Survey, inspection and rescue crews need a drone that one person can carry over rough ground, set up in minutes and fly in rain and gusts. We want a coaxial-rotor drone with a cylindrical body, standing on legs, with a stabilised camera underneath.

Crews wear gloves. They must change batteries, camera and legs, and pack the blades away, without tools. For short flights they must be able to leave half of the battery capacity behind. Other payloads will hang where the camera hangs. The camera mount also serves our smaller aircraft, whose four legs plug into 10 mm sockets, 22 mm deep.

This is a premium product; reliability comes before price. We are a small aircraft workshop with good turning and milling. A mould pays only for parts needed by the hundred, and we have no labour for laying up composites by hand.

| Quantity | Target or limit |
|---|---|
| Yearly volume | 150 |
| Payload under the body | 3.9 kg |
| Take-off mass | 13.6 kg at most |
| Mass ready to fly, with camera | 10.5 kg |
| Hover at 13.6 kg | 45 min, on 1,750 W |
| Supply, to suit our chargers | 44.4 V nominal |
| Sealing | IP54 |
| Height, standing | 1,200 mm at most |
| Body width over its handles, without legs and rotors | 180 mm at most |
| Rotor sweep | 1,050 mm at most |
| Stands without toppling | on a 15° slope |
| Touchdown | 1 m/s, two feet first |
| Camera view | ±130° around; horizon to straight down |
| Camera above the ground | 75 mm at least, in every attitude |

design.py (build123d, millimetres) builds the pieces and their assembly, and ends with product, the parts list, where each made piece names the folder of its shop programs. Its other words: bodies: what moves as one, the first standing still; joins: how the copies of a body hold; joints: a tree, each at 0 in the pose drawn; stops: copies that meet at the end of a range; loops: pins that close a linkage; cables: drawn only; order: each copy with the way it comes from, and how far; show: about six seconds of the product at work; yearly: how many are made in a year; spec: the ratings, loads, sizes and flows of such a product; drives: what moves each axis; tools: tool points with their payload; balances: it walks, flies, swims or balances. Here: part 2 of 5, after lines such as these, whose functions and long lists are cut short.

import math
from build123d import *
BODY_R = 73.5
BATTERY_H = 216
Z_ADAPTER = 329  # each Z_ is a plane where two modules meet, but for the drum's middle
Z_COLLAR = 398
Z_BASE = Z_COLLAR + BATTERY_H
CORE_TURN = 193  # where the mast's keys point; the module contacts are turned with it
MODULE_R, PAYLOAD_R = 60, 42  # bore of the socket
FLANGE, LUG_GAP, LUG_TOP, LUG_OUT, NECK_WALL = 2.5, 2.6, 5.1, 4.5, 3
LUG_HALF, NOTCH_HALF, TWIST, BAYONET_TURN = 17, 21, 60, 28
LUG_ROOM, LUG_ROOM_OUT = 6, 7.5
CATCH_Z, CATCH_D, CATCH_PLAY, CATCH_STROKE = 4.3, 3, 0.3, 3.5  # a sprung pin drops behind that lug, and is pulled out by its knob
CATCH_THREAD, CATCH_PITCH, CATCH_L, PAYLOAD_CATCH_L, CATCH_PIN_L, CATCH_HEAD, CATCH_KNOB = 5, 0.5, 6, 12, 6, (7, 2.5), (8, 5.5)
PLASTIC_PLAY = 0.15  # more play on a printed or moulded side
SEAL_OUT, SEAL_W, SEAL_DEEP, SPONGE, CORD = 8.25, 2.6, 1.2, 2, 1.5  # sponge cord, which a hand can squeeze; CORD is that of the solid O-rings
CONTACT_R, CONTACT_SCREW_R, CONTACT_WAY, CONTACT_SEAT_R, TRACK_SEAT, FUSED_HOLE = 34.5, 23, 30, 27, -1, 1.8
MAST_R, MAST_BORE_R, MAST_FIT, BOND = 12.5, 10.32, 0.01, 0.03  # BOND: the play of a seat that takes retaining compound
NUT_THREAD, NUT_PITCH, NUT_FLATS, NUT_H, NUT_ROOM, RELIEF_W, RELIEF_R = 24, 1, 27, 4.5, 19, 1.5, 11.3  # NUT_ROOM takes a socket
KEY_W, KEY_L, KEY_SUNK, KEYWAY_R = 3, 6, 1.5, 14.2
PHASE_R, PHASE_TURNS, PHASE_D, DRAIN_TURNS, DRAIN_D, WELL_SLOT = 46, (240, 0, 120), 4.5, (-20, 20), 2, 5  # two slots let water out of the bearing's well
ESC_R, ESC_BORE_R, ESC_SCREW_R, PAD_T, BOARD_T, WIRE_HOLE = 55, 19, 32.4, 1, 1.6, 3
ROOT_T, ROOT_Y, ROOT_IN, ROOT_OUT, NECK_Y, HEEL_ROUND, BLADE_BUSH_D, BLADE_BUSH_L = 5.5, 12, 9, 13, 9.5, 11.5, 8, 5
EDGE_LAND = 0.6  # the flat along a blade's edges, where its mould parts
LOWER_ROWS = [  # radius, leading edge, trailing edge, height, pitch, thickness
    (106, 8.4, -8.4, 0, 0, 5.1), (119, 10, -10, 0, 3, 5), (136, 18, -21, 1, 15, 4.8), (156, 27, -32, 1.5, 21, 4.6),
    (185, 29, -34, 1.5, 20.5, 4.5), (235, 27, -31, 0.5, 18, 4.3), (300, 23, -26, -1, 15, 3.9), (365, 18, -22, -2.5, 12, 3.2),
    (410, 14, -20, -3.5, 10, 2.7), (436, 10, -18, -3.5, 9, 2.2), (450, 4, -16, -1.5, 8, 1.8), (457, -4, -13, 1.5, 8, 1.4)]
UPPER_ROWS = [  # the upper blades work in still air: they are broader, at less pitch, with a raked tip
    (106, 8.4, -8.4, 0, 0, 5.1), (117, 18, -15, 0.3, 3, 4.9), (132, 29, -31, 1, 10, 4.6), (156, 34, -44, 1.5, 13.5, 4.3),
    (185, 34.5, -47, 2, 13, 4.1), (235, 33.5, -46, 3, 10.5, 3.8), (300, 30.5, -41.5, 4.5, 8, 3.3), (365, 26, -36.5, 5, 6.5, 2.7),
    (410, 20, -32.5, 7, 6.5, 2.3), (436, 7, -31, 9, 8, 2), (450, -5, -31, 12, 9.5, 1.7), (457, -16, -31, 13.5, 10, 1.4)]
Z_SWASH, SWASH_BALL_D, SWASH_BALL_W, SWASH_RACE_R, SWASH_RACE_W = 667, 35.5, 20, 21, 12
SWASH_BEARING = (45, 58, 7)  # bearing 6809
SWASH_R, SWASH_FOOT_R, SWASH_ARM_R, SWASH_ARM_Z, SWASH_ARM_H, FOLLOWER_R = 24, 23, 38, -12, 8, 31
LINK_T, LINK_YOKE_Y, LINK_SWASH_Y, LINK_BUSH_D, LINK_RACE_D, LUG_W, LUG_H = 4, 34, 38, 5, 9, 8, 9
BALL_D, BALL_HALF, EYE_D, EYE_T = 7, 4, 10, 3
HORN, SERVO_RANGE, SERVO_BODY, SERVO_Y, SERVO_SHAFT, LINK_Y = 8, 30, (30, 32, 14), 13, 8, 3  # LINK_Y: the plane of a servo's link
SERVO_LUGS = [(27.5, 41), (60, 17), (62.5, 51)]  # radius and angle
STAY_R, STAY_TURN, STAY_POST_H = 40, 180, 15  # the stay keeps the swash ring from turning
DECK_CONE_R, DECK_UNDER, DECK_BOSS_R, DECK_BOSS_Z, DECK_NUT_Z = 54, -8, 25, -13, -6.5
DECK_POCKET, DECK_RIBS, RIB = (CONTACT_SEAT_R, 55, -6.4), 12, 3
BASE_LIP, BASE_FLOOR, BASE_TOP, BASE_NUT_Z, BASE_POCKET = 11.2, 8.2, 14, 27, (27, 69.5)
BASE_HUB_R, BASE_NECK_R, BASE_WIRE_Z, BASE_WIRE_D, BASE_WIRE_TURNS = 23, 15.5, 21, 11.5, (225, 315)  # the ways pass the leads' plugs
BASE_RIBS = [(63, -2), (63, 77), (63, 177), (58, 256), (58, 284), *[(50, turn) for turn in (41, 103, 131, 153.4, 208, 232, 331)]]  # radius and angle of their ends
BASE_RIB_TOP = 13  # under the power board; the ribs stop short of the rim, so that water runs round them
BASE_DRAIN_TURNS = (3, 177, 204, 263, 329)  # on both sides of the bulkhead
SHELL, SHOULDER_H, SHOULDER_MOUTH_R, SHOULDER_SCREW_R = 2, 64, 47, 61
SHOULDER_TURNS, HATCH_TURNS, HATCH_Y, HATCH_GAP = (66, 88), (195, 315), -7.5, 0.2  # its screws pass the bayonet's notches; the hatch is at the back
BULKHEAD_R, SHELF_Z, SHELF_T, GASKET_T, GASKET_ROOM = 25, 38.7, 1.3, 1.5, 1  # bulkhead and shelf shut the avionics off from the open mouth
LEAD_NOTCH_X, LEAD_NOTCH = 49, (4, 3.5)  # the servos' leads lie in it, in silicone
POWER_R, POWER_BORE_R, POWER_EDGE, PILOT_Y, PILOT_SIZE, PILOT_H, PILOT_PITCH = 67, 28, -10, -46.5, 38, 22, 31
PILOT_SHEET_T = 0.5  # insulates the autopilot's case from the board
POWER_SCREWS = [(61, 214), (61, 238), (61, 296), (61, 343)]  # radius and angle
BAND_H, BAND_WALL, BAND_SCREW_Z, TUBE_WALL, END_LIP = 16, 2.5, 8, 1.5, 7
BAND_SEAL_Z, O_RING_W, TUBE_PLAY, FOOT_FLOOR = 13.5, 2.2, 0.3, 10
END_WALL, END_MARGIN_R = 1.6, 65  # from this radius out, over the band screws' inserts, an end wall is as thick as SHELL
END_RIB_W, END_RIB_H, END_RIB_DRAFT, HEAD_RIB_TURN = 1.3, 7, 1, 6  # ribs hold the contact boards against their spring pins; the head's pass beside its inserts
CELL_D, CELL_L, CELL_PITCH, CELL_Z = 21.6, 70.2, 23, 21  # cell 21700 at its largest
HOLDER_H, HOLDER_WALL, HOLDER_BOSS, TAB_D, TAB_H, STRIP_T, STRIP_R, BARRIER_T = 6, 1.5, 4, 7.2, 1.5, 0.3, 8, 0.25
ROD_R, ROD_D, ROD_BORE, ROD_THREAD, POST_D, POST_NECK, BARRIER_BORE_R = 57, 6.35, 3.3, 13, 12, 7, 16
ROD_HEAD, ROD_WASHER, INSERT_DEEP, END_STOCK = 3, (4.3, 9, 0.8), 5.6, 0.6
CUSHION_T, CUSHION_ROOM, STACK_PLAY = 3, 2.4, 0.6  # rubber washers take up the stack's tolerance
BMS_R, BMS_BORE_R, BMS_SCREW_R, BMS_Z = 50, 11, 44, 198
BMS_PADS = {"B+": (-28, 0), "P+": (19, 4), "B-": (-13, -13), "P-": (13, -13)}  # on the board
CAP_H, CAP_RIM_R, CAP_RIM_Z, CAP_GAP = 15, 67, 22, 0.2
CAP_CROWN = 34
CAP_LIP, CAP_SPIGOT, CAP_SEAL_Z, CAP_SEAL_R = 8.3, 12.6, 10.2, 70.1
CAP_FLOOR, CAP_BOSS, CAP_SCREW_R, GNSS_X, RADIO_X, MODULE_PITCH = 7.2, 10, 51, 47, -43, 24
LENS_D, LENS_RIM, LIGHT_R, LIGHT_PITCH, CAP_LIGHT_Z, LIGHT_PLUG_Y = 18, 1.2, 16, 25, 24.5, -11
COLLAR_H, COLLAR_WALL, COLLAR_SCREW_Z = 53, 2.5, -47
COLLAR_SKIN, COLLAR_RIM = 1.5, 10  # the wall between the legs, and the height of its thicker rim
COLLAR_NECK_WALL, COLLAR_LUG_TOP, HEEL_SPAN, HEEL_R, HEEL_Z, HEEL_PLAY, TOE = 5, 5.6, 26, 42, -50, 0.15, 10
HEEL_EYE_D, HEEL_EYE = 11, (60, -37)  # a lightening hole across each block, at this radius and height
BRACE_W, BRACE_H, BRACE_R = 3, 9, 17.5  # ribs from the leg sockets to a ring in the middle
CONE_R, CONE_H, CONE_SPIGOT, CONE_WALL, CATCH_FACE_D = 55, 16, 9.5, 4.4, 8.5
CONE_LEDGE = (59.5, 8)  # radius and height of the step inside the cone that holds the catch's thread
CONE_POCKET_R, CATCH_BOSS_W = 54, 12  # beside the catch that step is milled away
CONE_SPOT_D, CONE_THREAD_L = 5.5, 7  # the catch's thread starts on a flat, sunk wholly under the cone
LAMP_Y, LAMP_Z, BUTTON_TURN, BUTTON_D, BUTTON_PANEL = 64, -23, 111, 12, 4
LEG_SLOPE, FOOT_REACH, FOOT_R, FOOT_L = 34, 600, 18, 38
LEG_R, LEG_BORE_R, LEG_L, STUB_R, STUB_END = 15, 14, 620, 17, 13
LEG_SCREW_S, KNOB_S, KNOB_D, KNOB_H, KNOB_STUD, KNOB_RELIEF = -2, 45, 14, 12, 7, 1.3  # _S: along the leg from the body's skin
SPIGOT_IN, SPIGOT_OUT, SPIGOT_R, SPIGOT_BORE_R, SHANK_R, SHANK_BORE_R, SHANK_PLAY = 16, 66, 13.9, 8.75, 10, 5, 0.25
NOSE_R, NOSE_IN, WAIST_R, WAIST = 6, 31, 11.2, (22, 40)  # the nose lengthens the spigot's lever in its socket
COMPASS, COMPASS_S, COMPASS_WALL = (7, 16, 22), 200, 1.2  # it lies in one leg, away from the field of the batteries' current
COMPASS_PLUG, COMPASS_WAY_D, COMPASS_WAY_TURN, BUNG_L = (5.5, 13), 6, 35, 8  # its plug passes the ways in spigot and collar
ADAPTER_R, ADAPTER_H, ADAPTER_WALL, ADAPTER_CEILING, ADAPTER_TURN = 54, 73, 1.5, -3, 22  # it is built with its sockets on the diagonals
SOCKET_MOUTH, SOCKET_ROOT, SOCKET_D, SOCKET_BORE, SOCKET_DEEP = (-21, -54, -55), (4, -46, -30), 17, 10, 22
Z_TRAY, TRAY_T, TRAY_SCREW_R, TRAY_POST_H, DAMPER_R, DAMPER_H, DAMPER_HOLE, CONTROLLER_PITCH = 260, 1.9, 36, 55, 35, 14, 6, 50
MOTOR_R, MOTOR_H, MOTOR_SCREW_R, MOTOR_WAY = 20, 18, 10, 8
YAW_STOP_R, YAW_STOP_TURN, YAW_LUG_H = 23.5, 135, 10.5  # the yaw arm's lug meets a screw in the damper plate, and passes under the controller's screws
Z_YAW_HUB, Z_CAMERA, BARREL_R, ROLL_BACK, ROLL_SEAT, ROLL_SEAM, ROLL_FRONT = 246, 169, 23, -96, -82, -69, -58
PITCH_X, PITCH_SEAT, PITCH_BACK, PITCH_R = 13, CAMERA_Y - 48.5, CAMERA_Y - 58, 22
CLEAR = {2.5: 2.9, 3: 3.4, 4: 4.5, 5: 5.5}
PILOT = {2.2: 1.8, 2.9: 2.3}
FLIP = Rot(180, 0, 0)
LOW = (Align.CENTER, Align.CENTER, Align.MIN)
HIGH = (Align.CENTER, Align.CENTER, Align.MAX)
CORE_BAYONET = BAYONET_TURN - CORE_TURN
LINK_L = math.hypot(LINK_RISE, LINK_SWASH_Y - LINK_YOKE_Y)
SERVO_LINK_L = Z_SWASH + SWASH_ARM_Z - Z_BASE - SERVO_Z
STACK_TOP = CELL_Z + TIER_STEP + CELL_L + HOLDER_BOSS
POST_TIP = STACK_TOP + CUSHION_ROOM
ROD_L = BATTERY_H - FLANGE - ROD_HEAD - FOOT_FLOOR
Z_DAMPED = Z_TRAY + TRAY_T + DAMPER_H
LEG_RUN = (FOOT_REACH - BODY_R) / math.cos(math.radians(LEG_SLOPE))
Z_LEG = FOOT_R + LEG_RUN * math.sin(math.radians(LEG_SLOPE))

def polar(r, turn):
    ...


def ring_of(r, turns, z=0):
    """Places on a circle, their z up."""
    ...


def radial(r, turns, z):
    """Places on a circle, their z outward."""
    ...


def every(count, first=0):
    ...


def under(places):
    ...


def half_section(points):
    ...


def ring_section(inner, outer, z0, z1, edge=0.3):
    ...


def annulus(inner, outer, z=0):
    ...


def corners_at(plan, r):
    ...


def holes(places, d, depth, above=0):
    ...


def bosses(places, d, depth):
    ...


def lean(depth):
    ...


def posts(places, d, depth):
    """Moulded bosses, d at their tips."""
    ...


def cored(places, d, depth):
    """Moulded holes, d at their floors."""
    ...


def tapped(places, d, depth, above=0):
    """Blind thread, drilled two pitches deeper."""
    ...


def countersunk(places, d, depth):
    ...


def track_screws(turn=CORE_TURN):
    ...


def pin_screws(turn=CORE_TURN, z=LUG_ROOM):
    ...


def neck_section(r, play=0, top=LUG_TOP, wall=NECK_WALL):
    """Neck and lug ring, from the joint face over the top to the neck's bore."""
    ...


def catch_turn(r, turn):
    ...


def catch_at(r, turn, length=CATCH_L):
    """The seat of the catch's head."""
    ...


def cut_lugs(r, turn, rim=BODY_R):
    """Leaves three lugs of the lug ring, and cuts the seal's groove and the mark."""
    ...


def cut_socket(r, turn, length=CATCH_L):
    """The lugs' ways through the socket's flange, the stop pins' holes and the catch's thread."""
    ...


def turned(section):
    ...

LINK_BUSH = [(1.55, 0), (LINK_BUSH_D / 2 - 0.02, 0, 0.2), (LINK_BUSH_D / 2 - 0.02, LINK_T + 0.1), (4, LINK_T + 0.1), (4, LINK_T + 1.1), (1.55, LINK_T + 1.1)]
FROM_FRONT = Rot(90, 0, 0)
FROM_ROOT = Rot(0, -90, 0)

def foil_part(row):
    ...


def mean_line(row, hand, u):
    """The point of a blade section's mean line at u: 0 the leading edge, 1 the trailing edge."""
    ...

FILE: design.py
def blade_section(row, hand):
    """An aerofoil that turns into a flat oval at the root; its slim tail keeps the weight forward, against flutter."""
    foil, sides = foil_part(row), []
    for side in (1, -1):
        points = []
        for k in range(13):
            u = (1 - math.cos(k * math.pi / 12)) / 2
            height = 2 * math.sqrt(u * (1 - u)) * (foil * (1.45 - 1.2 * u) * (1 - 0.35 * u * u) + 1 - foil)
            points.append(mean_line(row, hand, u) + Vector(0, 0, side * (EDGE_LAND + (row[5] - EDGE_LAND) * height) / 2))
        sides.append(Edge.make_spline(points, parameters=list(range(13))))
    return Face(Wire([*sides, *[Edge.make_line(sides[0] @ end, sides[1] @ end) for end in (0, 1)]]))


def aerofoil(hand):
    """hand is 1 for the upper rotor, -1 for the lower."""
    with BuildPart() as piece:
        loft([blade_section(row, hand) for row in (UPPER_ROWS if hand > 0 else LOWER_ROWS)])
    return piece.part


def root_plan():
    """The heel's two corners stop the blade's swing against the yoke."""
    with BuildSketch() as plan:
        Polygon((-ROOT_IN, -ROOT_Y), (0, -ROOT_Y), (ROOT_OUT, -NECK_Y), (ROOT_OUT, NECK_Y), (0, ROOT_Y), (-ROOT_IN, ROOT_Y), align=None)
        fillet(plan.vertices(), 2)
        Circle(HEEL_ROUND)
        fillet(corners_at(plan, HEEL_ROUND).filter_by(lambda v: abs(v.Y) > 1), 2)
    return plan.sketch


def blade(hand):
    """x from its bolt."""
    with BuildPart() as piece:
        add(aerofoil(hand))
        extrude(root_plan(), ROOT_T / 2, both=True)
        holes([Pos(0, 0, ROOT_T / 2)], BLADE_BUSH_D + 0.1, ROOT_T)
    return piece.part


def make_upper_blade():
    return blade(1)


def make_lower_blade():
    return blade(-1)


# ---------------------------------------------------------------- cyclic pitch

SWASH_FOOT, SWASH_HALF = SWASH_ARM_Z - SWASH_ARM_H / 2, SWASH_BEARING[2] / 2
SWASH_RING = [(SWASH_RACE_R - 1, SWASH_FOOT), (STAY_R + 4.4, SWASH_FOOT), (STAY_R + 4.4, SWASH_FOOT + SWASH_ARM_H), (SWASH_R, SWASH_FOOT + SWASH_ARM_H), (SWASH_R, -SWASH_HALF),
              ((SWASH_BEARING[0] - BOND) / 2, -SWASH_HALF), ((SWASH_BEARING[0] - BOND) / 2, SWASH_RACE_W / 2, 0.4), (SWASH_RACE_R, SWASH_RACE_W / 2, 0.3),
              (SWASH_RACE_R, -SWASH_RACE_W / 2), (SWASH_RACE_R - 1, -SWASH_RACE_W / 2)]
SWASH_BALL = ring_section(MAST_R + 0.02, SWASH_BALL_D / 2, -SWASH_BALL_W / 2, SWASH_BALL_W / 2)
SWASH_RACE, SWASH_SOCKET_R = ring_section(MAST_R, SWASH_RACE_R - BOND, 0, SWASH_RACE_W / 2), SWASH_BALL_D / 2 + 0.03
SERVO_TURNS = (0, 90)
ARM_THREADS = [Rot(0, 0, turn) * Pos(SWASH_ARM_R, LINK_Y + BALL_HALF, SWASH_ARM_Z) * FROM_FRONT for turn in SERVO_TURNS]
STAY_THREAD = Rot(0, 0, STAY_TURN) * Pos(STAY_R, 0, SWASH_FOOT) * FLIP
STAY_POST = math.hypot(STAY_R, SERVO_LINK_L), STAY_TURN - math.degrees(math.atan(SERVO_LINK_L / STAY_R))
FOLLOWER_THREAD = Pos(BALL_HALF, -LINK_SWASH_Y, 0) * FROM_ROOT


def make_swash_ball():
    """Of metal, because the mast nut's pull passes through it."""
    with BuildPart() as ball:
        revolve(half_section(SWASH_BALL), Axis.Z)
        Sphere(SWASH_BALL_D / 2, mode=Mode.INTERSECT)
    return ball.part


def make_swash_race():
    """One half; two meet at the ball's equator."""
    with BuildPart() as race:
        revolve(half_section(SWASH_RACE), Axis.Z)
        Sphere(SWASH_SOCKET_R, mode=Mode.SUBTRACT)
    return race.part


def swash_plan():
    with BuildSketch() as plan:
        Circle(SWASH_FOOT_R)
        with PolarLocations(0, 2, 0, 180):
            with Locations((SWASH_ARM_R / 2 + 2, LINK_Y + BALL_HALF + LUG_W / 2)):
                RectangleRounded(SWASH_ARM_R + 4, LUG_W, 1)
        with Locations(Rot(0, 0, STAY_TURN) * Pos(STAY_R / 2, 0)):
            SlotCenterToCenter(STAY_R, LUG_W)
        fillet([v for v in corners_at(plan, SWASH_FOOT_R) if abs(v.Y) > 0.01], 3.3)
    return plan.sketch


def make_swash_ring():
    """The ring that tilts but doesn't turn."""
    with BuildPart() as ring:
        revolve(half_section(SWASH_RING), Axis.Z)
        with BuildSketch(Plane.XY.offset(SWASH_FOOT)):
            Circle(2 * SWASH_R)
            add(swash_plan(), mode=Mode.SUBTRACT)
        extrude(amount=SWASH_ARM_H, mode=Mode.SUBTRACT)
        holes(ARM_THREADS, 3, LUG_W)
        holes([STAY_THREAD], 3, SWASH_ARM_H)
    return ring.part


def follower_plan():
    with BuildSketch() as plan:
        Circle(FOLLOWER_R)
        with Locations((BALL_HALF + LUG_W / 2, -LINK_SWASH_Y / 2 - 2)):
            RectangleRounded(LUG_W, LINK_SWASH_Y + 4, 1)
        with Locations((-2, LINK_SWASH_Y / 2 + 2)):  # counterweight
            RectangleRounded(2 * LUG_W, LINK_SWASH_Y + 4, 3)
        fillet([v for v in corners_at(plan, FOLLOWER_R) if abs(v.Y) > 0.01], 2.5)
        Circle(SWASH_BEARING[1] / 2 - 1.5, mode=Mode.SUBTRACT)
    return plan.sketch


def make_follower_ring():
    """The ring that turns with the lower rotor."""
    with BuildPart() as ring:
        extrude(Pos(0, 0, -SWASH_HALF) * follower_plan(), 2 * SWASH_HALF + 1)
        holes([Pos(0, 0, SWASH_HALF)], SWASH_BEARING[1] + BOND, 2 * SWASH_HALF)
        holes([FOLLOWER_THREAD], 3, LUG_W)
    return ring.part


def link_plan():
    with BuildSketch() as plan:
        Circle(LINK_BUSH_D / 2 + 2)
        with Locations((LINK_L, 0)):
            Circle(LINK_RACE_D / 2 + 1.5)
        with Locations((LINK_L / 2, 0)):
            Rectangle(LINK_L, 6)
        fillet([v for v in plan.vertices() if abs(abs(v.Y) - 3) < 0.01], 5)
    return plan.sketch


def make_pitch_link():
    """Hinged on the yoke, it also drags the follower ring round."""
    with BuildPart() as link:
        extrude(link_plan(), LINK_T / 2, both=True)
        holes([Pos(0, 0, LINK_T / 2)], LINK_BUSH_D, LINK_T)
        holes([Pos(LINK_L, 0, LINK_T / 2)], LINK_RACE_D + BOND, LINK_T)
    return link.part


def make_link_bush():
    return turned(LINK_BUSH)


# ---------------------------------------------------------------- the core's ends

TOP_DECK = [(MAST_R, DECK_BOSS_Z, 0.4), (DECK_BOSS_R, DECK_BOSS_Z, 1), (DECK_BOSS_R, DECK_UNDER), (DECK_CONE_R, DECK_UNDER), (BODY_R, -2, 0.4), (BODY_R, 0, 0.3),
            *neck_section(MODULE_R), (MODULE_R - NECK_WALL, TRACK_SEAT), (NUT_ROOM, TRACK_SEAT), (NUT_ROOM, DECK_NUT_Z), (MAST_R, DECK_NUT_Z)]
BASE_NECK, BASE_R = Z_SWASH - SWASH_BALL_W / 2 - Z_BASE, BODY_R - SHELL - GASKET_ROOM
BASE_PLATE = [(MODULE_R, 0, 0.3), (BODY_R, 0, 0.3), (BODY_R, BASE_LIP), (BASE_R, BASE_LIP), (BASE_R, BASE_TOP, 0.4), (BASE_HUB_R, BASE_TOP),
              (BASE_HUB_R, BASE_NUT_Z + 2), (NUT_ROOM + 1, BASE_NUT_Z + 4.5), (BASE_NECK_R, BASE_NUT_Z + 4.5), (BASE_NECK_R, BASE_NECK, 0.5), (MAST_R, BASE_NECK, 0.4), (MAST_R, BASE_NUT_Z),
              (NUT_ROOM, BASE_NUT_Z), (NUT_ROOM, LUG_ROOM), (MODULE_R + LUG_ROOM_OUT, LUG_ROOM), (MODULE_R + LUG_ROOM_OUT, FLANGE), (MODULE_R, FLANGE)]
SHOULDER_SCREWS = under(ring_of(SHOULDER_SCREW_R, SHOULDER_TURNS + HATCH_TURNS, LUG_ROOM))
BASE_POSTS = [(r, turn + first) for first in SERVO_TURNS for r, turn in SERVO_LUGS] + POWER_SCREWS + [STAY_POST]
BASE_THREADS = [Pos(*polar(r, turn), BASE_TOP) for r, turn in BASE_POSTS]
BASE_WIRE_WAYS = radial(BULKHEAD_R + SHELL, BASE_WIRE_TURNS, BASE_WIRE_Z)
BASE_DRAINS = radial(BODY_R, BASE_DRAIN_TURNS, BASE_FLOOR + DRAIN_D / 2 + 0.1)
BULKHEAD_Y, BULKHEAD_TOP = HATCH_Y - HATCH_GAP, SHELF_Z - GASKET_ROOM
PILOT_SCREWS = [Pos(x * PILOT_PITCH / 2, PILOT_Y + y * PILOT_PITCH / 2) for x in (1, -1) for y in (1, -1)]


def cut_keyway(z0, z1):
    with Locations((0, 0, z0)):
        Box(KEYWAY_R, KEY_W, z1 - z0, align=(Align.MIN, Align.CENTER, Align.MIN), mode=Mode.SUBTRACT)


def deck_pockets():
    with BuildSketch() as plan:
        add(annulus(*DECK_POCKET[:2]))
        with PolarLocations(0, DECK_RIBS // 2, 180 / DECK_RIBS, 180):
            Rectangle(2 * BODY_R, RIB, mode=Mode.SUBTRACT)
        fillet([v for v in plan.vertices() if abs(v.Y) > 0.01], 3.3)
    return plan.sketch


def make_top_deck():
    with BuildPart() as deck:
        revolve(half_section(TOP_DECK), Axis.Z)
        cut_lugs(MODULE_R, CORE_BAYONET)
        extrude(Pos(0, 0, TRACK_SEAT) * deck_pockets(), DECK_POCKET[2] - TRACK_SEAT, mode=Mode.SUBTRACT)
        tapped(track_screws(0), 3, 5.2)
        cut_keyway(DECK_BOSS_Z, DECK_NUT_Z)
    return deck.part


def base_pocket(ribs=()):
    """Leaves a post from the hub or the rim for each screw, and the ribs that stiffen the floor round the hub."""
    inner, outer = BASE_POCKET
    posts = [(r, turn, 7) for r, turn in BASE_POSTS] + [(SHOULDER_SCREW_R, turn, 9) for turn in SHOULDER_TURNS + HATCH_TURNS]
    with BuildSketch() as plan:
        add(annulus(inner, outer))
        for r, turn, width in posts:
            end = inner - width if r < STAY_R else outer + width
            if abs(r - inner) < width / 2:
                with Locations(polar(r, turn)):
                    Circle(width / 2, mode=Mode.SUBTRACT)
            else:
                with Locations(Rot(0, 0, turn) * Pos((r + end) / 2, 0)):
                    SlotCenterToCenter(abs(end - r), width, mode=Mode.SUBTRACT)
        for r, turn in ribs:
            with Locations(Rot(0, 0, turn) * Pos(r / 2, 0)):
                SlotCenterToCenter(r, RIB, mode=Mode.SUBTRACT)
        roots = [v for v in plan.vertices() if math.hypot(v.X, v.Y) < inner + 4.5]
        fillet([v for v in roots + corners_at(plan, outer) if abs(v.Y) > 0.01], 2.5)
    return plan.sketch

def make_base_plate():
    with BuildPart() as base:
        revolve(half_section(BASE_PLATE), Axis.Z)
        cut_socket(MODULE_R, CORE_BAYONET)
        extrude(Pos(0, 0, BASE_TOP) * base_pocket(), BASE_RIB_TOP - BASE_TOP, mode=Mode.SUBTRACT)
        extrude(Pos(0, 0, BASE_RIB_TOP) * base_pocket(BASE_RIBS), BASE_FLOOR - BASE_RIB_TOP, mode=Mode.SUBTRACT)
        tapped(BASE_THREADS, 3, 5.2)
        tapped(pin_screws(0), 3, 5.2)
        countersunk(SHOULDER_SCREWS, 3, BASE_TOP - LUG_ROOM)
        holes(BASE_WIRE_WAYS, BASE_WIRE_D, 10)
        holes(BASE_DRAINS, DRAIN_D, 5)
        cut_keyway(BASE_NUT_Z, BASE_NECK)
    return base.part


def shoulder_dome(less):
    """The outside, or the room that lies so much inside it."""
    knee = (BODY_R - less, 20)
    with BuildPart() as dome:
        with BuildSketch(Plane.XZ):
            with BuildLine():
                Polyline((SHOULDER_MOUTH_R, SHOULDER_H - less), (0, SHOULDER_H - less), (0, BASE_LIP), (BODY_R - less, BASE_LIP), knee)
                Spline(knee, (71.3 - less, 43 - less / 4), (65 - 0.8 * less, 57 - 0.6 * less), (SHOULDER_MOUTH_R, SHOULDER_H - less), tangents=((0, 1), (-1, 0)))
            make_face()
        revolve(axis=Axis.Z)
    return dome.part


def shoulder_half(turns, side):
    """Two posts stand on the base plate, and take its screws."""
    feet = under(ring_of(SHOULDER_SCREW_R, turns, BASE_TOP))
    with BuildPart() as inside:
        bosses(feet, 7.5, SHOULDER_H)
        with BuildSketch(Plane.XY.offset(BASE_TOP + 4)):
            with Locations(*[Rot(0, 0, turn) * Pos(SHOULDER_SCREW_R + 8, 0) for turn in turns]):
                Rectangle(12, 1.5)
        extrude(amount=SHOULDER_H)
        if side < 0:
            extrude(annulus(BULKHEAD_R, BODY_R, SHELF_Z), SHELF_T)
    with BuildPart() as half:
        add(shoulder_dome(0))
        add(shoulder_dome(SHELL) - inside.part, mode=Mode.SUBTRACT)
        holes([Pos(0, 0, SHOULDER_H)], 2 * SHOULDER_MOUTH_R, SHELL)
        holes(feet, 4, 5.5)
        split(bisect_by=Plane((0, HATCH_Y + side * HATCH_GAP / 2, 0), z_dir=(0, side, 0)))
    return half.part


def make_shoulder():
    """Covers the swashplate and the servos, and comes off sideways."""
    return shoulder_half(SHOULDER_TURNS, 1)


def make_hatch():
    """The shoulder's back; its shelf is the roof over the autopilot and the power board."""
    return shoulder_half(HATCH_TURNS, -1)


def bulkhead_plan():
    with BuildSketch() as plan:
        Circle(BULKHEAD_R + SHELL)
        with Locations((0, BULKHEAD_Y - SHELL / 2)):
            Rectangle(2 * BODY_R, SHELL)
        Circle(BULKHEAD_R, mode=Mode.SUBTRACT)
        split(bisect_by=Plane((0, BULKHEAD_Y, 0), z_dir=(0, -1, 0)))
    return plan.sketch


def make_bulkhead():
    """Bonded on the base plate and across its pocket, between the wet side and the dry."""
    with BuildPart() as wall:
        extrude(Pos(0, 0, BASE_TOP) * bulkhead_plan(), BULKHEAD_TOP - BASE_TOP)
        with BuildSketch(Plane.XY.offset(BASE_TOP)):
            add(offset(base_pocket(), -PLASTIC_PLAY, mode=Mode.PRIVATE))
            add(bulkhead_plan(), mode=Mode.INTERSECT)
        extrude(amount=BASE_FLOOR + PLASTIC_PLAY - BASE_TOP)
        add(shoulder_dome(SHELL + GASKET_ROOM) + Cylinder(BASE_POCKET[1], BASE_TOP, align=LOW, mode=Mode.PRIVATE), mode=Mode.INTERSECT)
        holes(BASE_WIRE_WAYS, BASE_WIRE_D + 0.1, 2 * SHELL)
        with Locations((LEAD_NOTCH_X, BULKHEAD_Y, BULKHEAD_TOP)):
            Box(LEAD_NOTCH[0], 3 * SHELL, LEAD_NOTCH[1], align=HIGH, mode=Mode.SUBTRACT)
    return wall.part


def power_outline():
    with BuildSketch() as plan:
        add(annulus(POWER_BORE_R, POWER_R))
        with Locations((0, POWER_EDGE)):
            Rectangle(2 * BODY_R, 2 * BODY_R, align=(Align.CENTER, Align.MIN), mode=Mode.SUBTRACT)
        with Locations(*[Rot(0, 0, turn) * Pos(SHOULDER_SCREW_R + 10, 0) for turn in HATCH_TURNS]):
            SlotCenterToCenter(20, 11, mode=Mode.SUBTRACT)
    return plan.sketch


def make_power_board():
    with BuildPart() as board:
        extrude(power_outline(), BOARD_T)
        holes(under([Pos(*polar(r, turn)) for r, turn in POWER_SCREWS]), 3.2, BOARD_T)
        holes(under(PILOT_SCREWS), 2.7, BOARD_T)
    return board.part


def make_autopilot_insulator():
    with BuildPart() as sheet:
        with BuildSketch():
            with Locations((0, PILOT_Y)):
                RectangleRounded(PILOT_SIZE + 0.6, PILOT_SIZE + 0.6, 3)
        extrude(amount=PILOT_SHEET_T)
        holes(under(PILOT_SCREWS), 2.7, PILOT_SHEET_T)
    return sheet.part


# ---------------------------------------------------------------- battery

BAND_BORE_R, TUBE_BORE_R, END_BORE_R = BODY_R - BAND_WALL, BODY_R - TUBE_WALL, BODY_R - 5
SOCKET_RING = [(MODULE_R, 0, 0.3), (BODY_R, 0, 0.3), (BODY_R, BAND_H, 0.4), (BAND_BORE_R, BAND_H, 0.3), (BAND_BORE_R, FLANGE), (MODULE_R, FLANGE)]
LUG_RING = [(BODY_R, -BAND_H, 0.4), (BODY_R, 0, 0.3), *neck_section(MODULE_R), (MODULE_R - NECK_WALL, -FLANGE), (BAND_BORE_R, -FLANGE), (BAND_BORE_R, -BAND_H, 0.3)]
END_TOP, END_RIM_R, TUBE_L = BAND_H + END_LIP, BAND_BORE_R - 0.1, BATTERY_H - 2 * BAND_H - TUBE_PLAY
END_LIP_R, SEAL_FLOOR_R, BAND_SEAL = TUBE_BORE_R + END_STOCK - 0.2, BAND_BORE_R - 0.8 * CORD, (BAND_SEAL_Z - O_RING_W / 2, BAND_SEAL_Z + O_RING_W / 2)
BATTERY_TUBE = ring_section(TUBE_BORE_R, BODY_R, 0, TUBE_L)
POST_TURNS = every(6, 30)
ROD_TURNS, REST_TURNS = POST_TURNS[::2], POST_TURNS[1::2]
BMS_SCREWS = ring_of(BMS_SCREW_R, every(3, 90))
SECTOR = [polar(CELL_PITCH, 0), polar(2 * CELL_PITCH, 0), polar(math.sqrt(3) * CELL_PITCH, 30)]  # three cells in parallel
CELL_SPOTS = [Rot(0, 0, turn) * Pos(x, y) for turn in every(6) for x, y in SECTOR]
TAB_SPOTS = [Rot(0, 0, turn) * Pos(i * CELL_PITCH / 2, j * CELL_PITCH / math.sqrt(12)) for turn in every(6) for i, j in ((1, 1), (2, 2), (3, 1), (2, 4))]


def band_screws(way, r=BODY_R):
    return radial(r, every(6), way * BAND_SCREW_Z)


def make_socket_ring():
    with BuildPart() as ring:
        revolve(half_section(SOCKET_RING), Axis.Z)
        cut_socket(MODULE_R, BAYONET_TURN)
        countersunk(band_screws(1), 3, BAND_WALL + 1)
    return ring.part


def make_lug_ring():
    with BuildPart() as ring:
        revolve(half_section(LUG_RING), Axis.Z)
        cut_lugs(MODULE_R, BAYONET_TURN)
        countersunk(band_screws(-1), 3, BAND_WALL + 1)
    return ring.part


def make_battery_tube():
    """Bored to size, and bonded to both ends, so that it carries the airframe's loads."""
    return turned(BATTERY_TUBE)


def end_outside(way):
    """The rim under a band, with a groove that squeezes its O-ring by a fifth, and the lip in the tube; way is 1 at the foot, -1 at the head."""
    lip, floor, (z0, z1) = TUBE_BORE_R - 0.1, SEAL_FLOOR_R, BAND_SEAL
    section = [(END_RIM_R, FLANGE, 0.5), (END_RIM_R, z0), (floor, z0), (floor, z1), (END_RIM_R, z1), (END_RIM_R, BAND_H), (lip, BAND_H, 0.3), (lip, END_TOP, 0.6), (0, END_TOP), (0, FLANGE)]
    return [(r, way * z, *edge) for r, z, *edge in section]


def end_ribs(wall_z):
    """What six rounded pockets leave of a thick end wall: a ring round the cables' way, and the ribs from it into the rim."""
    bore, back, slope = CONTACT_WAY / 2, wall_z + END_WALL, END_RIB_H * math.tan(math.radians(END_RIB_DRAFT))
    crest = back + END_RIB_H
    with BuildPart() as ribs:
        revolve(half_section([(bore, wall_z), (END_BORE_R + 1, wall_z), (END_BORE_R + 1, crest), (bore + slope, crest), (bore, back)]), Axis.Z)
        with BuildSketch(Pos(0, 0, crest) * FLIP) as pockets:
            Circle(END_BORE_R + 0.3)
            Circle(bore + END_WALL - slope, mode=Mode.SUBTRACT)
            with PolarLocations(0, 3):
                Rectangle(2 * BODY_R, END_RIB_W - 2 * slope, mode=Mode.SUBTRACT)
            fillet(pockets.vertices(), END_RIB_W)
        extrude(amount=END_RIB_H, taper=END_RIB_DRAFT, mode=Mode.SUBTRACT)
        fillet(ribs.faces().filter_by(Plane.XY).filter_by_position(Axis.Z, back - 0.01, back + 0.01).edges(), END_WALL / 2)
    return ribs.part


def battery_end(way, wall_z, rib_turn):
    """As moulded, with stock on the rim and the lip: the ribbed end wall, thicker at the rim and rounded into it, and a boss for each band screw."""
    inner, rim, lip = END_BORE_R, END_RIM_R + END_STOCK, END_LIP_R
    section = [(inner + lean(wall_z - FLANGE), FLANGE), (rim - lean(BAND_H), FLANGE), (rim, BAND_H), (lip, BAND_H), (lip - lean(END_LIP), END_TOP), (inner + lean(END_TOP - wall_z), END_TOP),
               (inner, wall_z + SHELL), (END_MARGIN_R, wall_z + SHELL), (END_MARGIN_R - 1.5, wall_z + END_WALL), (CONTACT_WAY / 2, wall_z + END_WALL),
               (CONTACT_WAY / 2, wall_z)] + ([(inner, wall_z)] if wall_z > FLANGE else [])
    tip = way * BAND_SCREW_Z - 3.8
    posts(under(ring_of(inner + 2.7, every(6), tip)), 11, way * (wall_z + SHELL / 2) - tip)
    Cylinder(inner + 1, 2 * END_TOP, mode=Mode.INTERSECT)
    with BuildSketch(Plane.XZ) as wall:
        Polygon(*[(r, way * z) for r, z in section], align=None)
        fillet([v for v in wall.vertices() if abs(v.X - inner) < 0.01 and way * v.Y > FLANGE + 0.01], SHELL / 2)
    revolve(wall.sketch, Axis.Z)
    add(Rot(0, 0, rib_turn) * (Pos() if way > 0 else FLIP) * end_ribs(wall_z))


def catch_notch():
    """Where the catch passes the foot's rim."""
    with BuildPart() as notch:
        with BuildSketch(Plane.XY.offset(FLANGE)):
            with PolarLocations(END_RIM_R, 1, catch_turn(MODULE_R, BAYONET_TURN)):
                Rectangle(8, CATCH_THREAD + 1.5)
        extrude(amount=CATCH_Z + CATCH_THREAD / 2 + 0.4 - FLANGE, taper=3)
    return notch.part


def battery_foot_blank():
    """The tie rods pass its floor, so that their screws clamp metal; the cells stand on six posts."""
    tip = CELL_Z - HOLDER_BOSS
    with BuildPart() as foot:
        battery_end(1, FOOT_FLOOR, 0)
        posts(ring_of(ROD_R, POST_TURNS, tip), POST_D - 1, tip - FOOT_FLOOR - 1)
        cored(ring_of(ROD_R, ROD_TURNS, tip), ROD_D + 0.3, tip - FOOT_FLOOR)
        cored(ring_of(ROD_R, REST_TURNS, tip), ROD_D + 0.3, tip - FOOT_FLOOR - SHELL)
        revolve(half_section([(CONTACT_WAY / 2, FOOT_FLOOR), (CONTACT_WAY / 2 + 0.1, LUG_ROOM), (CONTACT_WAY / 2 + 1.5, LUG_ROOM), (CONTACT_WAY / 2 + 1.6, FOOT_FLOOR)]), Axis.Z)
        posts(pin_screws(), 6, FOOT_FLOOR - LUG_ROOM + 1)
        posts(under(pin_screws(z=LUG_ROOM + 10)), 6, LUG_ROOM + 9 - FOOT_FLOOR)
        holes(pin_screws(), PILOT[2.9], 8.5)
        add(catch_notch(), mode=Mode.SUBTRACT)
    return foot.part


def battery_head_blank():
    """Three of its posts press the cushions; the other three stop the cells in a shock."""
    def hanging(places, z):
        return under([Pos(0, 0, z - BATTERY_H) * place for place in places]), BATTERY_H - FLANGE - z

    with BuildPart() as head:
        battery_end(-1, FLANGE, HEAD_RIB_TURN)
        extrude(annulus(CONTACT_WAY / 2, CONTACT_SEAT_R, -FLANGE), TRACK_SEAT + FLANGE)
        for turns, z, floor in ((ROD_TURNS, POST_TIP, ROD_HEAD), (REST_TURNS, STACK_TOP + STACK_PLAY, SHELL)):
            tips, length = hanging(ring_of(ROD_R, turns), z)
            posts(tips, POST_D - 1.5, length - 1)
            if turns == ROD_TURNS:
                posts(under(ring_of(ROD_R, turns, -FLANGE - ROD_HEAD - SHELL)), ROD_WASHER[1] + 3.5, ROD_HEAD + 1)
            cored(tips, ROD_D + 0.3, length - floor)
        holes(ring_of(ROD_R, ROD_TURNS, -FLANGE), ROD_WASHER[1] + 0.4, ROD_HEAD)
        posts(under([Pos(0, 0, -10) * place for place in track_screws()]), 6, 8)
        holes(track_screws(), PILOT[2.9], 8.5)
        seats, length = hanging(BMS_SCREWS, BMS_Z + BOARD_T)
        posts(seats, 6, length - 1)
        holes(seats, PILOT[2.9], 8.5)
        cored(seats, 2, 12)
    return head.part


def finished_end(blank, way):
    with BuildPart() as end:
        add(blank)
        add(turned(ring_section(MODULE_R + 5, BODY_R, *sorted((way * FLANGE, way * END_TOP)))) - turned(end_outside(way)), mode=Mode.SUBTRACT)
        holes(band_screws(way, END_RIM_R), 4, INSERT_DEEP)
    return end.part


def make_battery_foot():
    return finished_end(battery_foot_blank(), 1)


def make_battery_head():
    return finished_end(battery_head_blank(), -1)


def make_cell_holder():
    """z = 0 at the cells' ends, which the tabs hold. Draft 1 degree."""
    seat, lean = CELL_D / 2 + 0.05, HOLDER_H * math.tan(math.radians(1))
    with BuildPart() as holder:
        with Locations(Pos(0, 0), *CELL_SPOTS):
            Cone(seat + HOLDER_WALL + lean, seat + HOLDER_WALL, HOLDER_H, align=LOW)
        with Locations(*ring_of(ROD_R, POST_TURNS)):
            Cone(POST_D / 2, POST_D / 2 - lean, HOLDER_H, align=LOW)
            Cone(POST_D / 2 - 0.6, POST_D / 2 - 0.5, HOLDER_BOSS, align=HIGH)
        for cell, width in ((SECTOR[2], POST_NECK), (SECTOR[1], HOLDER_WALL + 0.5), (polar(2 * CELL_PITCH, 60), HOLDER_WALL + 0.5)):  # from each post to three cells
            post, cell = Vector(polar(ROD_R, POST_TURNS[0])), Vector(cell)
            with BuildSketch():
                with PolarLocations(0, 6):
                    with Locations((post + cell) / 2):
                        Rectangle((post - cell).length, width, rotation=-(post - cell).get_signed_angle(Vector(1, 0), Vector(0, 0, 1)))
            extrude(amount=HOLDER_H, taper=1)
        with Locations(*TAB_SPOTS):
            Cylinder(2, HOLDER_H, align=LOW)
        with Locations(Pos(0, 0), *CELL_SPOTS):
            Cone(seat, seat + lean, HOLDER_H, align=LOW, mode=Mode.SUBTRACT)
        with Locations(*TAB_SPOTS):
            Cylinder(TAB_D / 2, TAB_H, align=HIGH)
            Cone(1.1, 1.1 + lean, HOLDER_H, align=LOW, mode=Mode.SUBTRACT)
        with Locations(*ring_of(ROD_R, POST_TURNS), *under(ring_of(ROD_R, POST_TURNS))):
            Cone(ROD_D / 2 + 0.1, ROD_D / 2 + 0.1 + lean, HOLDER_H, align=LOW, mode=Mode.SUBTRACT)
    return holder.part


def strip(cells):
    with BuildPart() as plate:
        with BuildSketch():
            Polygon(*cells, align=None)
            offset(amount=STRIP_R)
            with Locations(*TAB_SPOTS):
                Circle(TAB_D / 2 + 0.3, mode=Mode.SUBTRACT)
        extrude(amount=STRIP_T)
    return plate.part


def make_link_strip():
    """Joins two groups of three cells in series."""
    return strip([*SECTOR[:2], polar(2 * CELL_PITCH, 60), polar(math.sqrt(3) * CELL_PITCH, 90)])


def make_end_strip():
    return strip(SECTOR)


def make_barrier():
    with BuildPart() as barrier:
        extrude(annulus(BARRIER_BORE_R, ROD_R + 8), BARRIER_T)
        holes(under(ring_of(ROD_R, ROD_TURNS)), ROD_D + 0.3, BARRIER_T)
    return barrier.part


TIE_ROD = [(ROD_BORE / 2, 0), (ROD_D / 2, 0, 0.3), (ROD_D / 2, ROD_L, 0.3), (ROD_BORE / 2, ROD_L)]


def make_tie_rod():
    with BuildPart() as rod:
        revolve(half_section(TIE_ROD), Axis.Z)
        holes([Pos(0, 0, ROD_L), FLIP], 4, ROD_THREAD)
    return rod.part


def make_battery_board():
    with BuildPart() as board:
        extrude(annulus(BMS_BORE_R, BMS_R), BOARD_T)
        holes(under(BMS_SCREWS), 3.2, BOARD_T)
        holes(under([Pos(*pad) for pad in BMS_PADS.values()]), WIRE_HOLE, BOARD_T)
    return board.part


# ---------------------------------------------------------------- cap and lights

CAP_SCREWS = under(ring_of(CAP_SCREW_R, every(4, 45), LUG_ROOM))
MODULE_SCREWS = under([Pos(x, side * MODULE_PITCH / 2, LUG_ROOM) for x in (GNSS_X, RADIO_X) for side in (1, -1)])
LIGHT_SCREWS = ring_of(LIGHT_PITCH / 2, (0, 180))
LENS = [(0, -2.5), (LENS_D / 2 - 0.05, -2.5, 0.3), (LENS_D / 2 - 0.05, 0), (LENS_D / 2 + 2, 0), (LENS_D / 2 + 2, LENS_RIM), (LENS_D / 2 - 3, LENS_RIM + 1), (0, LENS_RIM + 1)]


def seat_light(lens, board, reach):
    """The lens's seat, and two bosses for the light board behind it."""
    seats = under([board * Pos(0, 0, BOARD_T) * place for place in LIGHT_SCREWS])
    bosses(seats, 5, reach)
    holes(seats, PILOT[2.2], 5.3)
    holes([lens], LENS_D + 4.3, 0, above=3)
    holes([lens], LENS_D, 4)


def make_cap():
    with BuildPart() as cap:
        with BuildSketch(Plane.XZ) as section:
            with BuildLine():
                for less in (0, SHELL):
                    rim = (CAP_RIM_R - less / 2, CAP_RIM_Z - 0.9 * less)
                    FilletPolyline((BODY_R - less, CAP_LIP + CAP_GAP), (BODY_R - less, CAP_H - 0.4 * less), rim, radius=6 - less)
                    TangentArc((0, CAP_CROWN - less), rim, tangent=(1, 0))
                Line((BODY_R, CAP_LIP + CAP_GAP), (BODY_R - SHELL, CAP_LIP + CAP_GAP))
                Line((0, CAP_CROWN), (0, CAP_CROWN - SHELL))
            make_face()
        revolve(axis=Axis.Z)
        bosses([Pos(0, 0, CAP_CROWN - LENS_RIM)], LENS_D + 8, 2.5)
        seats = under(ring_of(CAP_SCREW_R, every(4, 45), CAP_FLOOR))
        bosses(seats, 6.5, 18.8)
        holes(seats, PILOT[2.9], 9)
        seat_light(Pos(0, 0, CAP_CROWN - LENS_RIM), Pos(0, 0, CAP_LIGHT_Z), 6)
    return cap.part


CAP_SPIGOT_R, CAP_SEAL = BODY_R - SHELL - 0.2, (CAP_SEAL_Z - SEAL_W / 2, CAP_SEAL_Z + SEAL_W / 2)
CAP_FLOOR_RING = [(MODULE_R, 0, 0.3), (BODY_R, 0, 0.3), (BODY_R, CAP_LIP), (CAP_SPIGOT_R, CAP_LIP), (CAP_SPIGOT_R, CAP_SEAL[0]), (CAP_SEAL_R, CAP_SEAL[0]), (CAP_SEAL_R, CAP_SEAL[1]),
                  (CAP_SPIGOT_R, CAP_SEAL[1]), (CAP_SPIGOT_R, CAP_SPIGOT, 0.5), (CONTACT_SEAT_R + 1, CAP_SPIGOT), (CONTACT_SEAT_R + 1, CAP_BOSS), (NUT_ROOM, CAP_BOSS), (NUT_ROOM, LUG_ROOM),
                  (MODULE_R + LUG_ROOM_OUT, LUG_ROOM), (MODULE_R + LUG_ROOM_OUT, FLANGE), (MODULE_R, FLANGE)]


def cap_tray():
    """Leaves a boss for each screw of the pin board."""
    with BuildSketch() as plan:
        Circle(CAP_SEAL_R - 1.4)
        SlotCenterToCenter(2 * CONTACT_SCREW_R, 7.5, rotation=CORE_TURN, mode=Mode.SUBTRACT)
    return plan.sketch


def make_cap_floor():
    """Of metal: it leads the radio's heat to its rim and to the battery's band."""
    with BuildPart() as floor:
        revolve(half_section(CAP_FLOOR_RING), Axis.Z)
        extrude(Pos(0, 0, CAP_FLOOR) * cap_tray(), CAP_SPIGOT, mode=Mode.SUBTRACT)
        cut_socket(MODULE_R, BAYONET_TURN)
        holes(pin_screws(), 3, CAP_BOSS - LUG_ROOM)
        holes(CAP_SCREWS, 3.2, CAP_FLOOR - LUG_ROOM)
        holes(MODULE_SCREWS, CLEAR[2.5], CAP_FLOOR - LUG_ROOM)
    return floor.part


def make_lens():
    return turned(LENS)


def make_light_board():
    with BuildPart() as board:
        Cylinder(LIGHT_R, BOARD_T, align=LOW)
        holes(under(LIGHT_SCREWS), 2.4, BOARD_T)
    return board.part


# ---------------------------------------------------------------- collar and legs

LEG_ROOTS = [Rot(0, 0, turn) * Pos(BODY_R, 0, Z_LEG - Z_COLLAR) * Rot(0, 90 + LEG_SLOPE, 0) for turn in every(4, 45)]  # z down the leg, -x its upper side
COLLAR_SCREWS = radial(BODY_R, every(6), COLLAR_SCREW_Z)
COLLAR_LENS, = radial(BODY_R - LENS_RIM, [90], LAMP_Z)
COLLAR_LIGHT = radial(LAMP_Y, [90], LAMP_Z)[0] * Rot(0, 0, 90)
BUTTON, = radial(BODY_R - 0.5, [BUTTON_TURN], LAMP_Z - 8)
PAYLOAD_SEAT = Z_ADAPTER + LUG_ROOM - Z_COLLAR
CONE_SPIGOT_R = BODY_R - COLLAR_WALL - 0.1
PAYLOAD_RING = [(PAYLOAD_R, 0, 0.3), (CONE_R, 0), (BODY_R, CONE_H - 0.5), (BODY_R, CONE_H), (CONE_SPIGOT_R, CONE_H), (CONE_SPIGOT_R, CONE_H + CONE_SPIGOT, 0.5),
                (CONE_SPIGOT_R - CONE_WALL, CONE_H + CONE_SPIGOT, 0.5), (CONE_SPIGOT_R - CONE_WALL, CONE_H - 2.5), CONE_LEDGE,
                (PAYLOAD_R + LUG_ROOM_OUT, CONE_LEDGE[1], 0.3), (PAYLOAD_R + LUG_ROOM_OUT, FLANGE), (PAYLOAD_R, FLANGE)]
CONE_THREADS = radial(CONE_SPIGOT_R, every(6), Z_COLLAR + COLLAR_SCREW_Z - Z_ADAPTER)
LEG_SPIGOT = [(COMPASS_WAY_D / 2, -NOSE_IN), (NOSE_R, -NOSE_IN, 0.8), (NOSE_R, -SPIGOT_IN - 3), (SHANK_R, -SPIGOT_IN), (SHANK_R, STUB_END), (SPIGOT_R, STUB_END, 0.3),
              (SPIGOT_R, WAIST[0]), (WAIST_R, WAIST[0]), (WAIST_R, WAIST[1]), (SPIGOT_R, WAIST[1]), (SPIGOT_R, SPIGOT_OUT, 0.8),
              (SPIGOT_R - 2, SPIGOT_OUT), (SPIGOT_R - 2, KNOB_S + 6), (SPIGOT_BORE_R, KNOB_S + 6), (SPIGOT_BORE_R, STUB_END + 6),
              (SHANK_BORE_R, STUB_END + 6 - 0.6 * (SPIGOT_BORE_R - SHANK_BORE_R)), (SHANK_BORE_R, 3 - SPIGOT_IN),
              (COMPASS_WAY_D / 2, 3 - SPIGOT_IN - 0.6 * (SHANK_BORE_R - COMPASS_WAY_D / 2))]
LEG_SOCKET = [(0, -NOSE_IN - 0.5), (NOSE_R + SHANK_PLAY / 2, -NOSE_IN - 0.5), (NOSE_R + SHANK_PLAY / 2, -SPIGOT_IN - 3.5), (SHANK_R + SHANK_PLAY / 2, -SPIGOT_IN - 0.5),
              (SHANK_R + SHANK_PLAY / 2, STUB_END), (0, STUB_END)]
STUB = [(0, STUB_END), (STUB_R, STUB_END), (STUB_R, -8), (NOSE_R + 5, -NOSE_IN - COLLAR_WALL), (0, -NOSE_IN - COLLAR_WALL)]
KNOB = [(0, -KNOB_STUD), (2.5, -KNOB_STUD, 0.5), (2.5, -KNOB_RELIEF), (1.9, -KNOB_RELIEF), (1.9, 0), (5, 0), (KNOB_D / 2, 2), (KNOB_D / 2, KNOB_H, 0.8), (0, KNOB_H)]
COMPASS_WAY = LEG_ROOTS[0] * Pos(0, 0, -NOSE_IN - 1) * Rot(0, -LEG_SLOPE, 0) * Rot(COMPASS_WAY_TURN, 0, 0)  # level, and past the brace


def on_leg(r, s):
    return radial(r, [180], s)[0]


def heel_side():
    """The block round a leg's socket. Its toe lies in the bore of the payload ring, which so ties the four legs together."""
    ring, toe = Z_ADAPTER + CONE_H + CONE_SPIGOT - Z_COLLAR + 0.3, CONE_SPIGOT_R - CONE_WALL - HEEL_PLAY
    return [(HEEL_R, TRACK_SEAT - 1), (BODY_R - 1, TRACK_SEAT - 1), (BODY_R - 1, ring), (toe, ring), (toe, HEEL_Z, 0.8), (toe - TOE, HEEL_Z), (HEEL_R, TRACK_SEAT - 17)]


def make_collar():
    top, inner, skin, rim = TRACK_SEAT - COLLAR_WALL, BODY_R - COLLAR_WALL, BODY_R - COLLAR_SKIN, COLLAR_RIM - COLLAR_H
    section = [(BODY_R, -COLLAR_H), (BODY_R, 0, 0.4), *neck_section(MODULE_R, PLASTIC_PLAY, COLLAR_LUG_TOP, COLLAR_NECK_WALL), (MODULE_R - COLLAR_NECK_WALL, TRACK_SEAT),
               (CONTACT_WAY / 2, TRACK_SEAT), (CONTACT_WAY / 2, top - BRACE_H), (BRACE_R, top - BRACE_H), (BRACE_R, top), (skin, top, 2),
               (skin, rim + 1), (inner, rim), (inner, -COLLAR_H, 0.5)]
    with BuildPart() as stubs:
        for turn in every(4, 45 - HEEL_SPAN / 2):
            revolve(Rot(0, 0, turn) * half_section(heel_side()), Axis.Z, HEEL_SPAN)
        add([root * turned(STUB) for root in LEG_ROOTS])
        with Locations(*radial(HEEL_EYE[0], every(4, 45), HEEL_EYE[1])):
            Cylinder(HEEL_EYE_D / 2, 2 * STUB_R + 2, rotation=(90, 0, 0), mode=Mode.SUBTRACT)
        with BuildSketch(Plane.XY.offset(top)):
            with PolarLocations((BRACE_R + HEEL_R) / 2, 4, 45):
                Rectangle(HEEL_R - BRACE_R + 4, BRACE_W)
        extrude(amount=-BRACE_H)
        split(bisect_by=Plane.XY.offset(TRACK_SEAT - 1), keep=Keep.BOTTOM)
    with BuildPart() as collar:
        revolve(half_section(section), Axis.Z)
        add(stubs.part)
        cut_lugs(MODULE_R, BAYONET_TURN)
        add([root * turned(LEG_SOCKET) for root in LEG_ROOTS], mode=Mode.SUBTRACT)
        holes([root * on_leg(STUB_R, LEG_SCREW_S) for root in LEG_ROOTS], CLEAR[4], STUB_R)
        holes([COMPASS_WAY], COMPASS_WAY_D, 12, above=3)
        countersunk(COLLAR_SCREWS, 3, COLLAR_WALL + 1)
        bosses(track_screws(), 7, 10)
        bosses(pin_screws(z=PAYLOAD_SEAT), 8, TRACK_SEAT - PAYLOAD_SEAT)
        holes(track_screws() + pin_screws(z=PAYLOAD_SEAT), PILOT[2.9], 8.5)
        bosses([COLLAR_LENS], LENS_D + 7, COLLAR_WALL - 1)
        seat_light(COLLAR_LENS, COLLAR_LIGHT, 6)
        bosses([BUTTON * Pos(0, 0, -1)], BUTTON_D + 6, BUTTON_PANEL - 1)
        holes([BUTTON], BUTTON_D + 3.3, 0, above=2)
        holes([BUTTON], BUTTON_D + 0.3, BUTTON_PANEL)
    return collar.part


def cone_pocket():
    with BuildSketch() as plan:
        Circle(CONE_POCKET_R)
        with PolarLocations(CONE_POCKET_R, 1, catch_turn(PAYLOAD_R, BAYONET_TURN)):
            Rectangle(2 * (CONE_POCKET_R - PAYLOAD_R - LUG_OUT), CATCH_BOSS_W, mode=Mode.SUBTRACT)
        fillet([v for v in corners_at(plan, CONE_POCKET_R) if abs(v.Y) > 0.01], 3.3)
    return plan.sketch

def make_payload_ring():
    with BuildPart() as ring:
        revolve(half_section(PAYLOAD_RING), Axis.Z)
        extrude(Pos(0, 0, FLANGE) * cone_pocket(), CONE_H, mode=Mode.SUBTRACT)
        cut_socket(PAYLOAD_R, BAYONET_TURN, CONE_THREAD_L)
        holes([catch_at(PAYLOAD_R, BAYONET_TURN, CONE_THREAD_L)], CONE_SPOT_D, 0, above=6)
        holes([catch_at(PAYLOAD_R, BAYONET_TURN, PAYLOAD_CATCH_L)], CATCH_FACE_D, 0, above=6)
        holes(CONE_THREADS, 3, 5)
    return ring.part


def make_leg_spigot():
    with BuildPart() as spigot:
        revolve(half_section(LEG_SPIGOT), Axis.Z)
        holes([on_leg(SHANK_R, LEG_SCREW_S)], 4, SHANK_R)
        holes([on_leg(SPIGOT_R, KNOB_S)], 5, SPIGOT_R)
    return spigot.part


def make_compass_holder():
    """A sleeve between two discs, bonded in the leg; z from the compass's near end."""
    width, depth, length = COMPASS
    with BuildPart() as holder:
        Box(width + 0.3 + 2 * COMPASS_WALL, depth + 0.3 + 2 * COMPASS_WALL, length, align=LOW)
        for z in (0, length):
            revolve(half_section([(0, z), (LEG_BORE_R - PLASTIC_PLAY, z, 0.5), (LEG_BORE_R - PLASTIC_PLAY, z + 2.5, 0.5), (0, z + 2.5)]), Axis.Z)
        Box(width + 0.3, depth + 0.3, length, align=LOW, mode=Mode.SUBTRACT)
    return holder.part


def make_knob():
    """The nylon patch that locks its thread is left out"""
    return turned(KNOB)


def make_foot():
    """Origin at the centre of its round end."""
    floor = STUB_END + LEG_L - LEG_RUN
    with BuildPart() as foot:
        with BuildSketch(Plane.XZ):
            with BuildLine():
                Polyline((FOOT_R, 0), (FOOT_R - 0.3, 8 - FOOT_L), (LEG_R + 1.2, -FOOT_L), (LEG_R + 0.03, -FOOT_L), (LEG_R + 0.03, floor), (FOOT_R - 5, floor), (FOOT_R - 5, 0))
                CenterArc((0, 0), FOOT_R - 5, 0, 90)
                CenterArc((0, 0), FOOT_R, 0, 90)
                Line((0, FOOT_R - 5), (0, FOOT_R))
            make_face()
        revolve(axis=Axis.Z)
    return foot.part


# ---------------------------------------------------------------- payload adapter and gimbal

TRAY_SCREWS = ring_of(TRAY_SCREW_R, every(4, 45))
TRAY_INSERTS = under([Pos(0, 0, Z_TRAY + TRAY_T + TRAY_POST_H - Z_ADAPTER) * place for place in TRAY_SCREWS])
DAMPERS = ring_of(DAMPER_R, every(4))
MOTOR_SCREWS = ring_of(MOTOR_SCREW_R, every(3))
CONTROLLER_SCREWS = ring_of(CONTROLLER_PITCH / 2, (45, 225))
YAW_STOP = ring_of(YAW_STOP_R, [YAW_STOP_TURN])
ROLL_RIM, PITCH_RIM = ROLL_SEAM - ROLL_SEAT - 0.3, MOTOR_H - 1.5  # where the barrels round the stators end
YAW_MOTOR = Pos(0, 0, Z_DAMPED - Z_CAMERA) * FLIP  # each motor: z from its stator's back; the gimbal's origin is where yaw and roll cross
ROLL_MOTOR = Pos(ROLL_SEAT, 0, 0) * Rot(0, 90, 0)
PITCH_MOTOR = Pos(PITCH_X, PITCH_SEAT, 0) * Rot(-90, 0, 0)
ROLL_ROTOR = ROLL_MOTOR * Rot(0, 0, 90)
YAW_WAY = [(0, 0, 83.5), (-43, 0, 83.5), (-85.5, 0, 42), (-85.5, 0, 16)]
ROLL_WAY = [(-59.5, 0, 0), (-59.5, -21.7, 0), (-48, -28.9, 0), (-24, -31.5, 0), (-11, -42, 0), (0, -42.5, 0)]


def make_adapter():
    """Holds the gimbal; its four side sockets take the legs of the smaller aircraft."""
    way, inner, own = Vector(SOCKET_MOUTH) - Vector(SOCKET_ROOT), ADAPTER_R - ADAPTER_WALL, Rot(0, 0, -ADAPTER_TURN)
    mouths = [own * Rot(0, 0, turn) * Location(Plane(SOCKET_MOUTH, z_dir=way)) for turn in every(4)]
    board_screws, inserts = track_screws(CORE_TURN - ADAPTER_TURN), [own * place for place in TRAY_INSERTS]
    with BuildPart() as adapter:
        bosses(mouths, SOCKET_D, way.length)
        holes([Pos()], inner + ADAPTER_R, ADAPTER_H)
        bosses(mouths, SOCKET_BORE + 2 * ADAPTER_WALL, SOCKET_DEEP + ADAPTER_WALL)
        revolve(half_section([(inner, -ADAPTER_H), (ADAPTER_R, -ADAPTER_H), (ADAPTER_R, 0, 0.4), *neck_section(PAYLOAD_R, PLASTIC_PLAY), (PAYLOAD_R - NECK_WALL, TRACK_SEAT),
                              (CONTACT_SEAT_R, TRACK_SEAT), (CONTACT_SEAT_R, ADAPTER_CEILING), (inner, ADAPTER_CEILING, 1.5)]), Axis.Z)
        cut_lugs(PAYLOAD_R, BAYONET_TURN - ADAPTER_TURN, ADAPTER_R)
        holes(mouths, SOCKET_BORE, SOCKET_DEEP, above=6)
        bosses(board_screws, 12, TRACK_SEAT - ADAPTER_CEILING)
        bosses(board_screws, 6.5, 10)
        holes(board_screws, PILOT[2.9], 8.5)
        bosses(inserts, 7.5, 9.5)
        holes(inserts, 4, 5.5)
    return adapter.part


def make_tray():
    with BuildPart() as tray:
        extrude(annulus(BARREL_R + 3, DAMPER_R + 8), TRAY_T)
        holes(under(TRAY_SCREWS), 3.2, TRAY_T)
        holes(under(DAMPERS), DAMPER_HOLE, TRAY_T)
    return tray.part


def make_damper_plate():
    with BuildPart() as plate:
        with BuildSketch() as plan:
            Circle(30)
            with PolarLocations(0, 2, 0, 180):
                SlotCenterToCenter(2 * DAMPER_R, 13)
            fillet(corners_at(plan, 30), 3)
            Circle(MOTOR_WAY / 2, mode=Mode.SUBTRACT)
        extrude(amount=TRAY_T)
        holes(under(DAMPERS), DAMPER_HOLE, TRAY_T)
        holes(under(MOTOR_SCREWS), CLEAR[2.5], TRAY_T)
        holes(under(CONTROLLER_SCREWS + YAW_STOP), 3.2, TRAY_T)
    return plate.part


def barrel(place, r, z0, z1):
    revolve(place * half_section([(0, z0), (r, z0, 1), (r, z1, 0.6), (0, z1)]), Axis(place.position, (place * Pos(0, 0, 1)).position - place.position))


def arc_round(motor, section, turn, half, mode=Mode.ADD):
    """A section swept round a motor, by half to either side of turn."""
    revolve(motor * Rot(0, 0, turn - half) * half_section(section), Axis(motor), 2 * half, mode=mode)
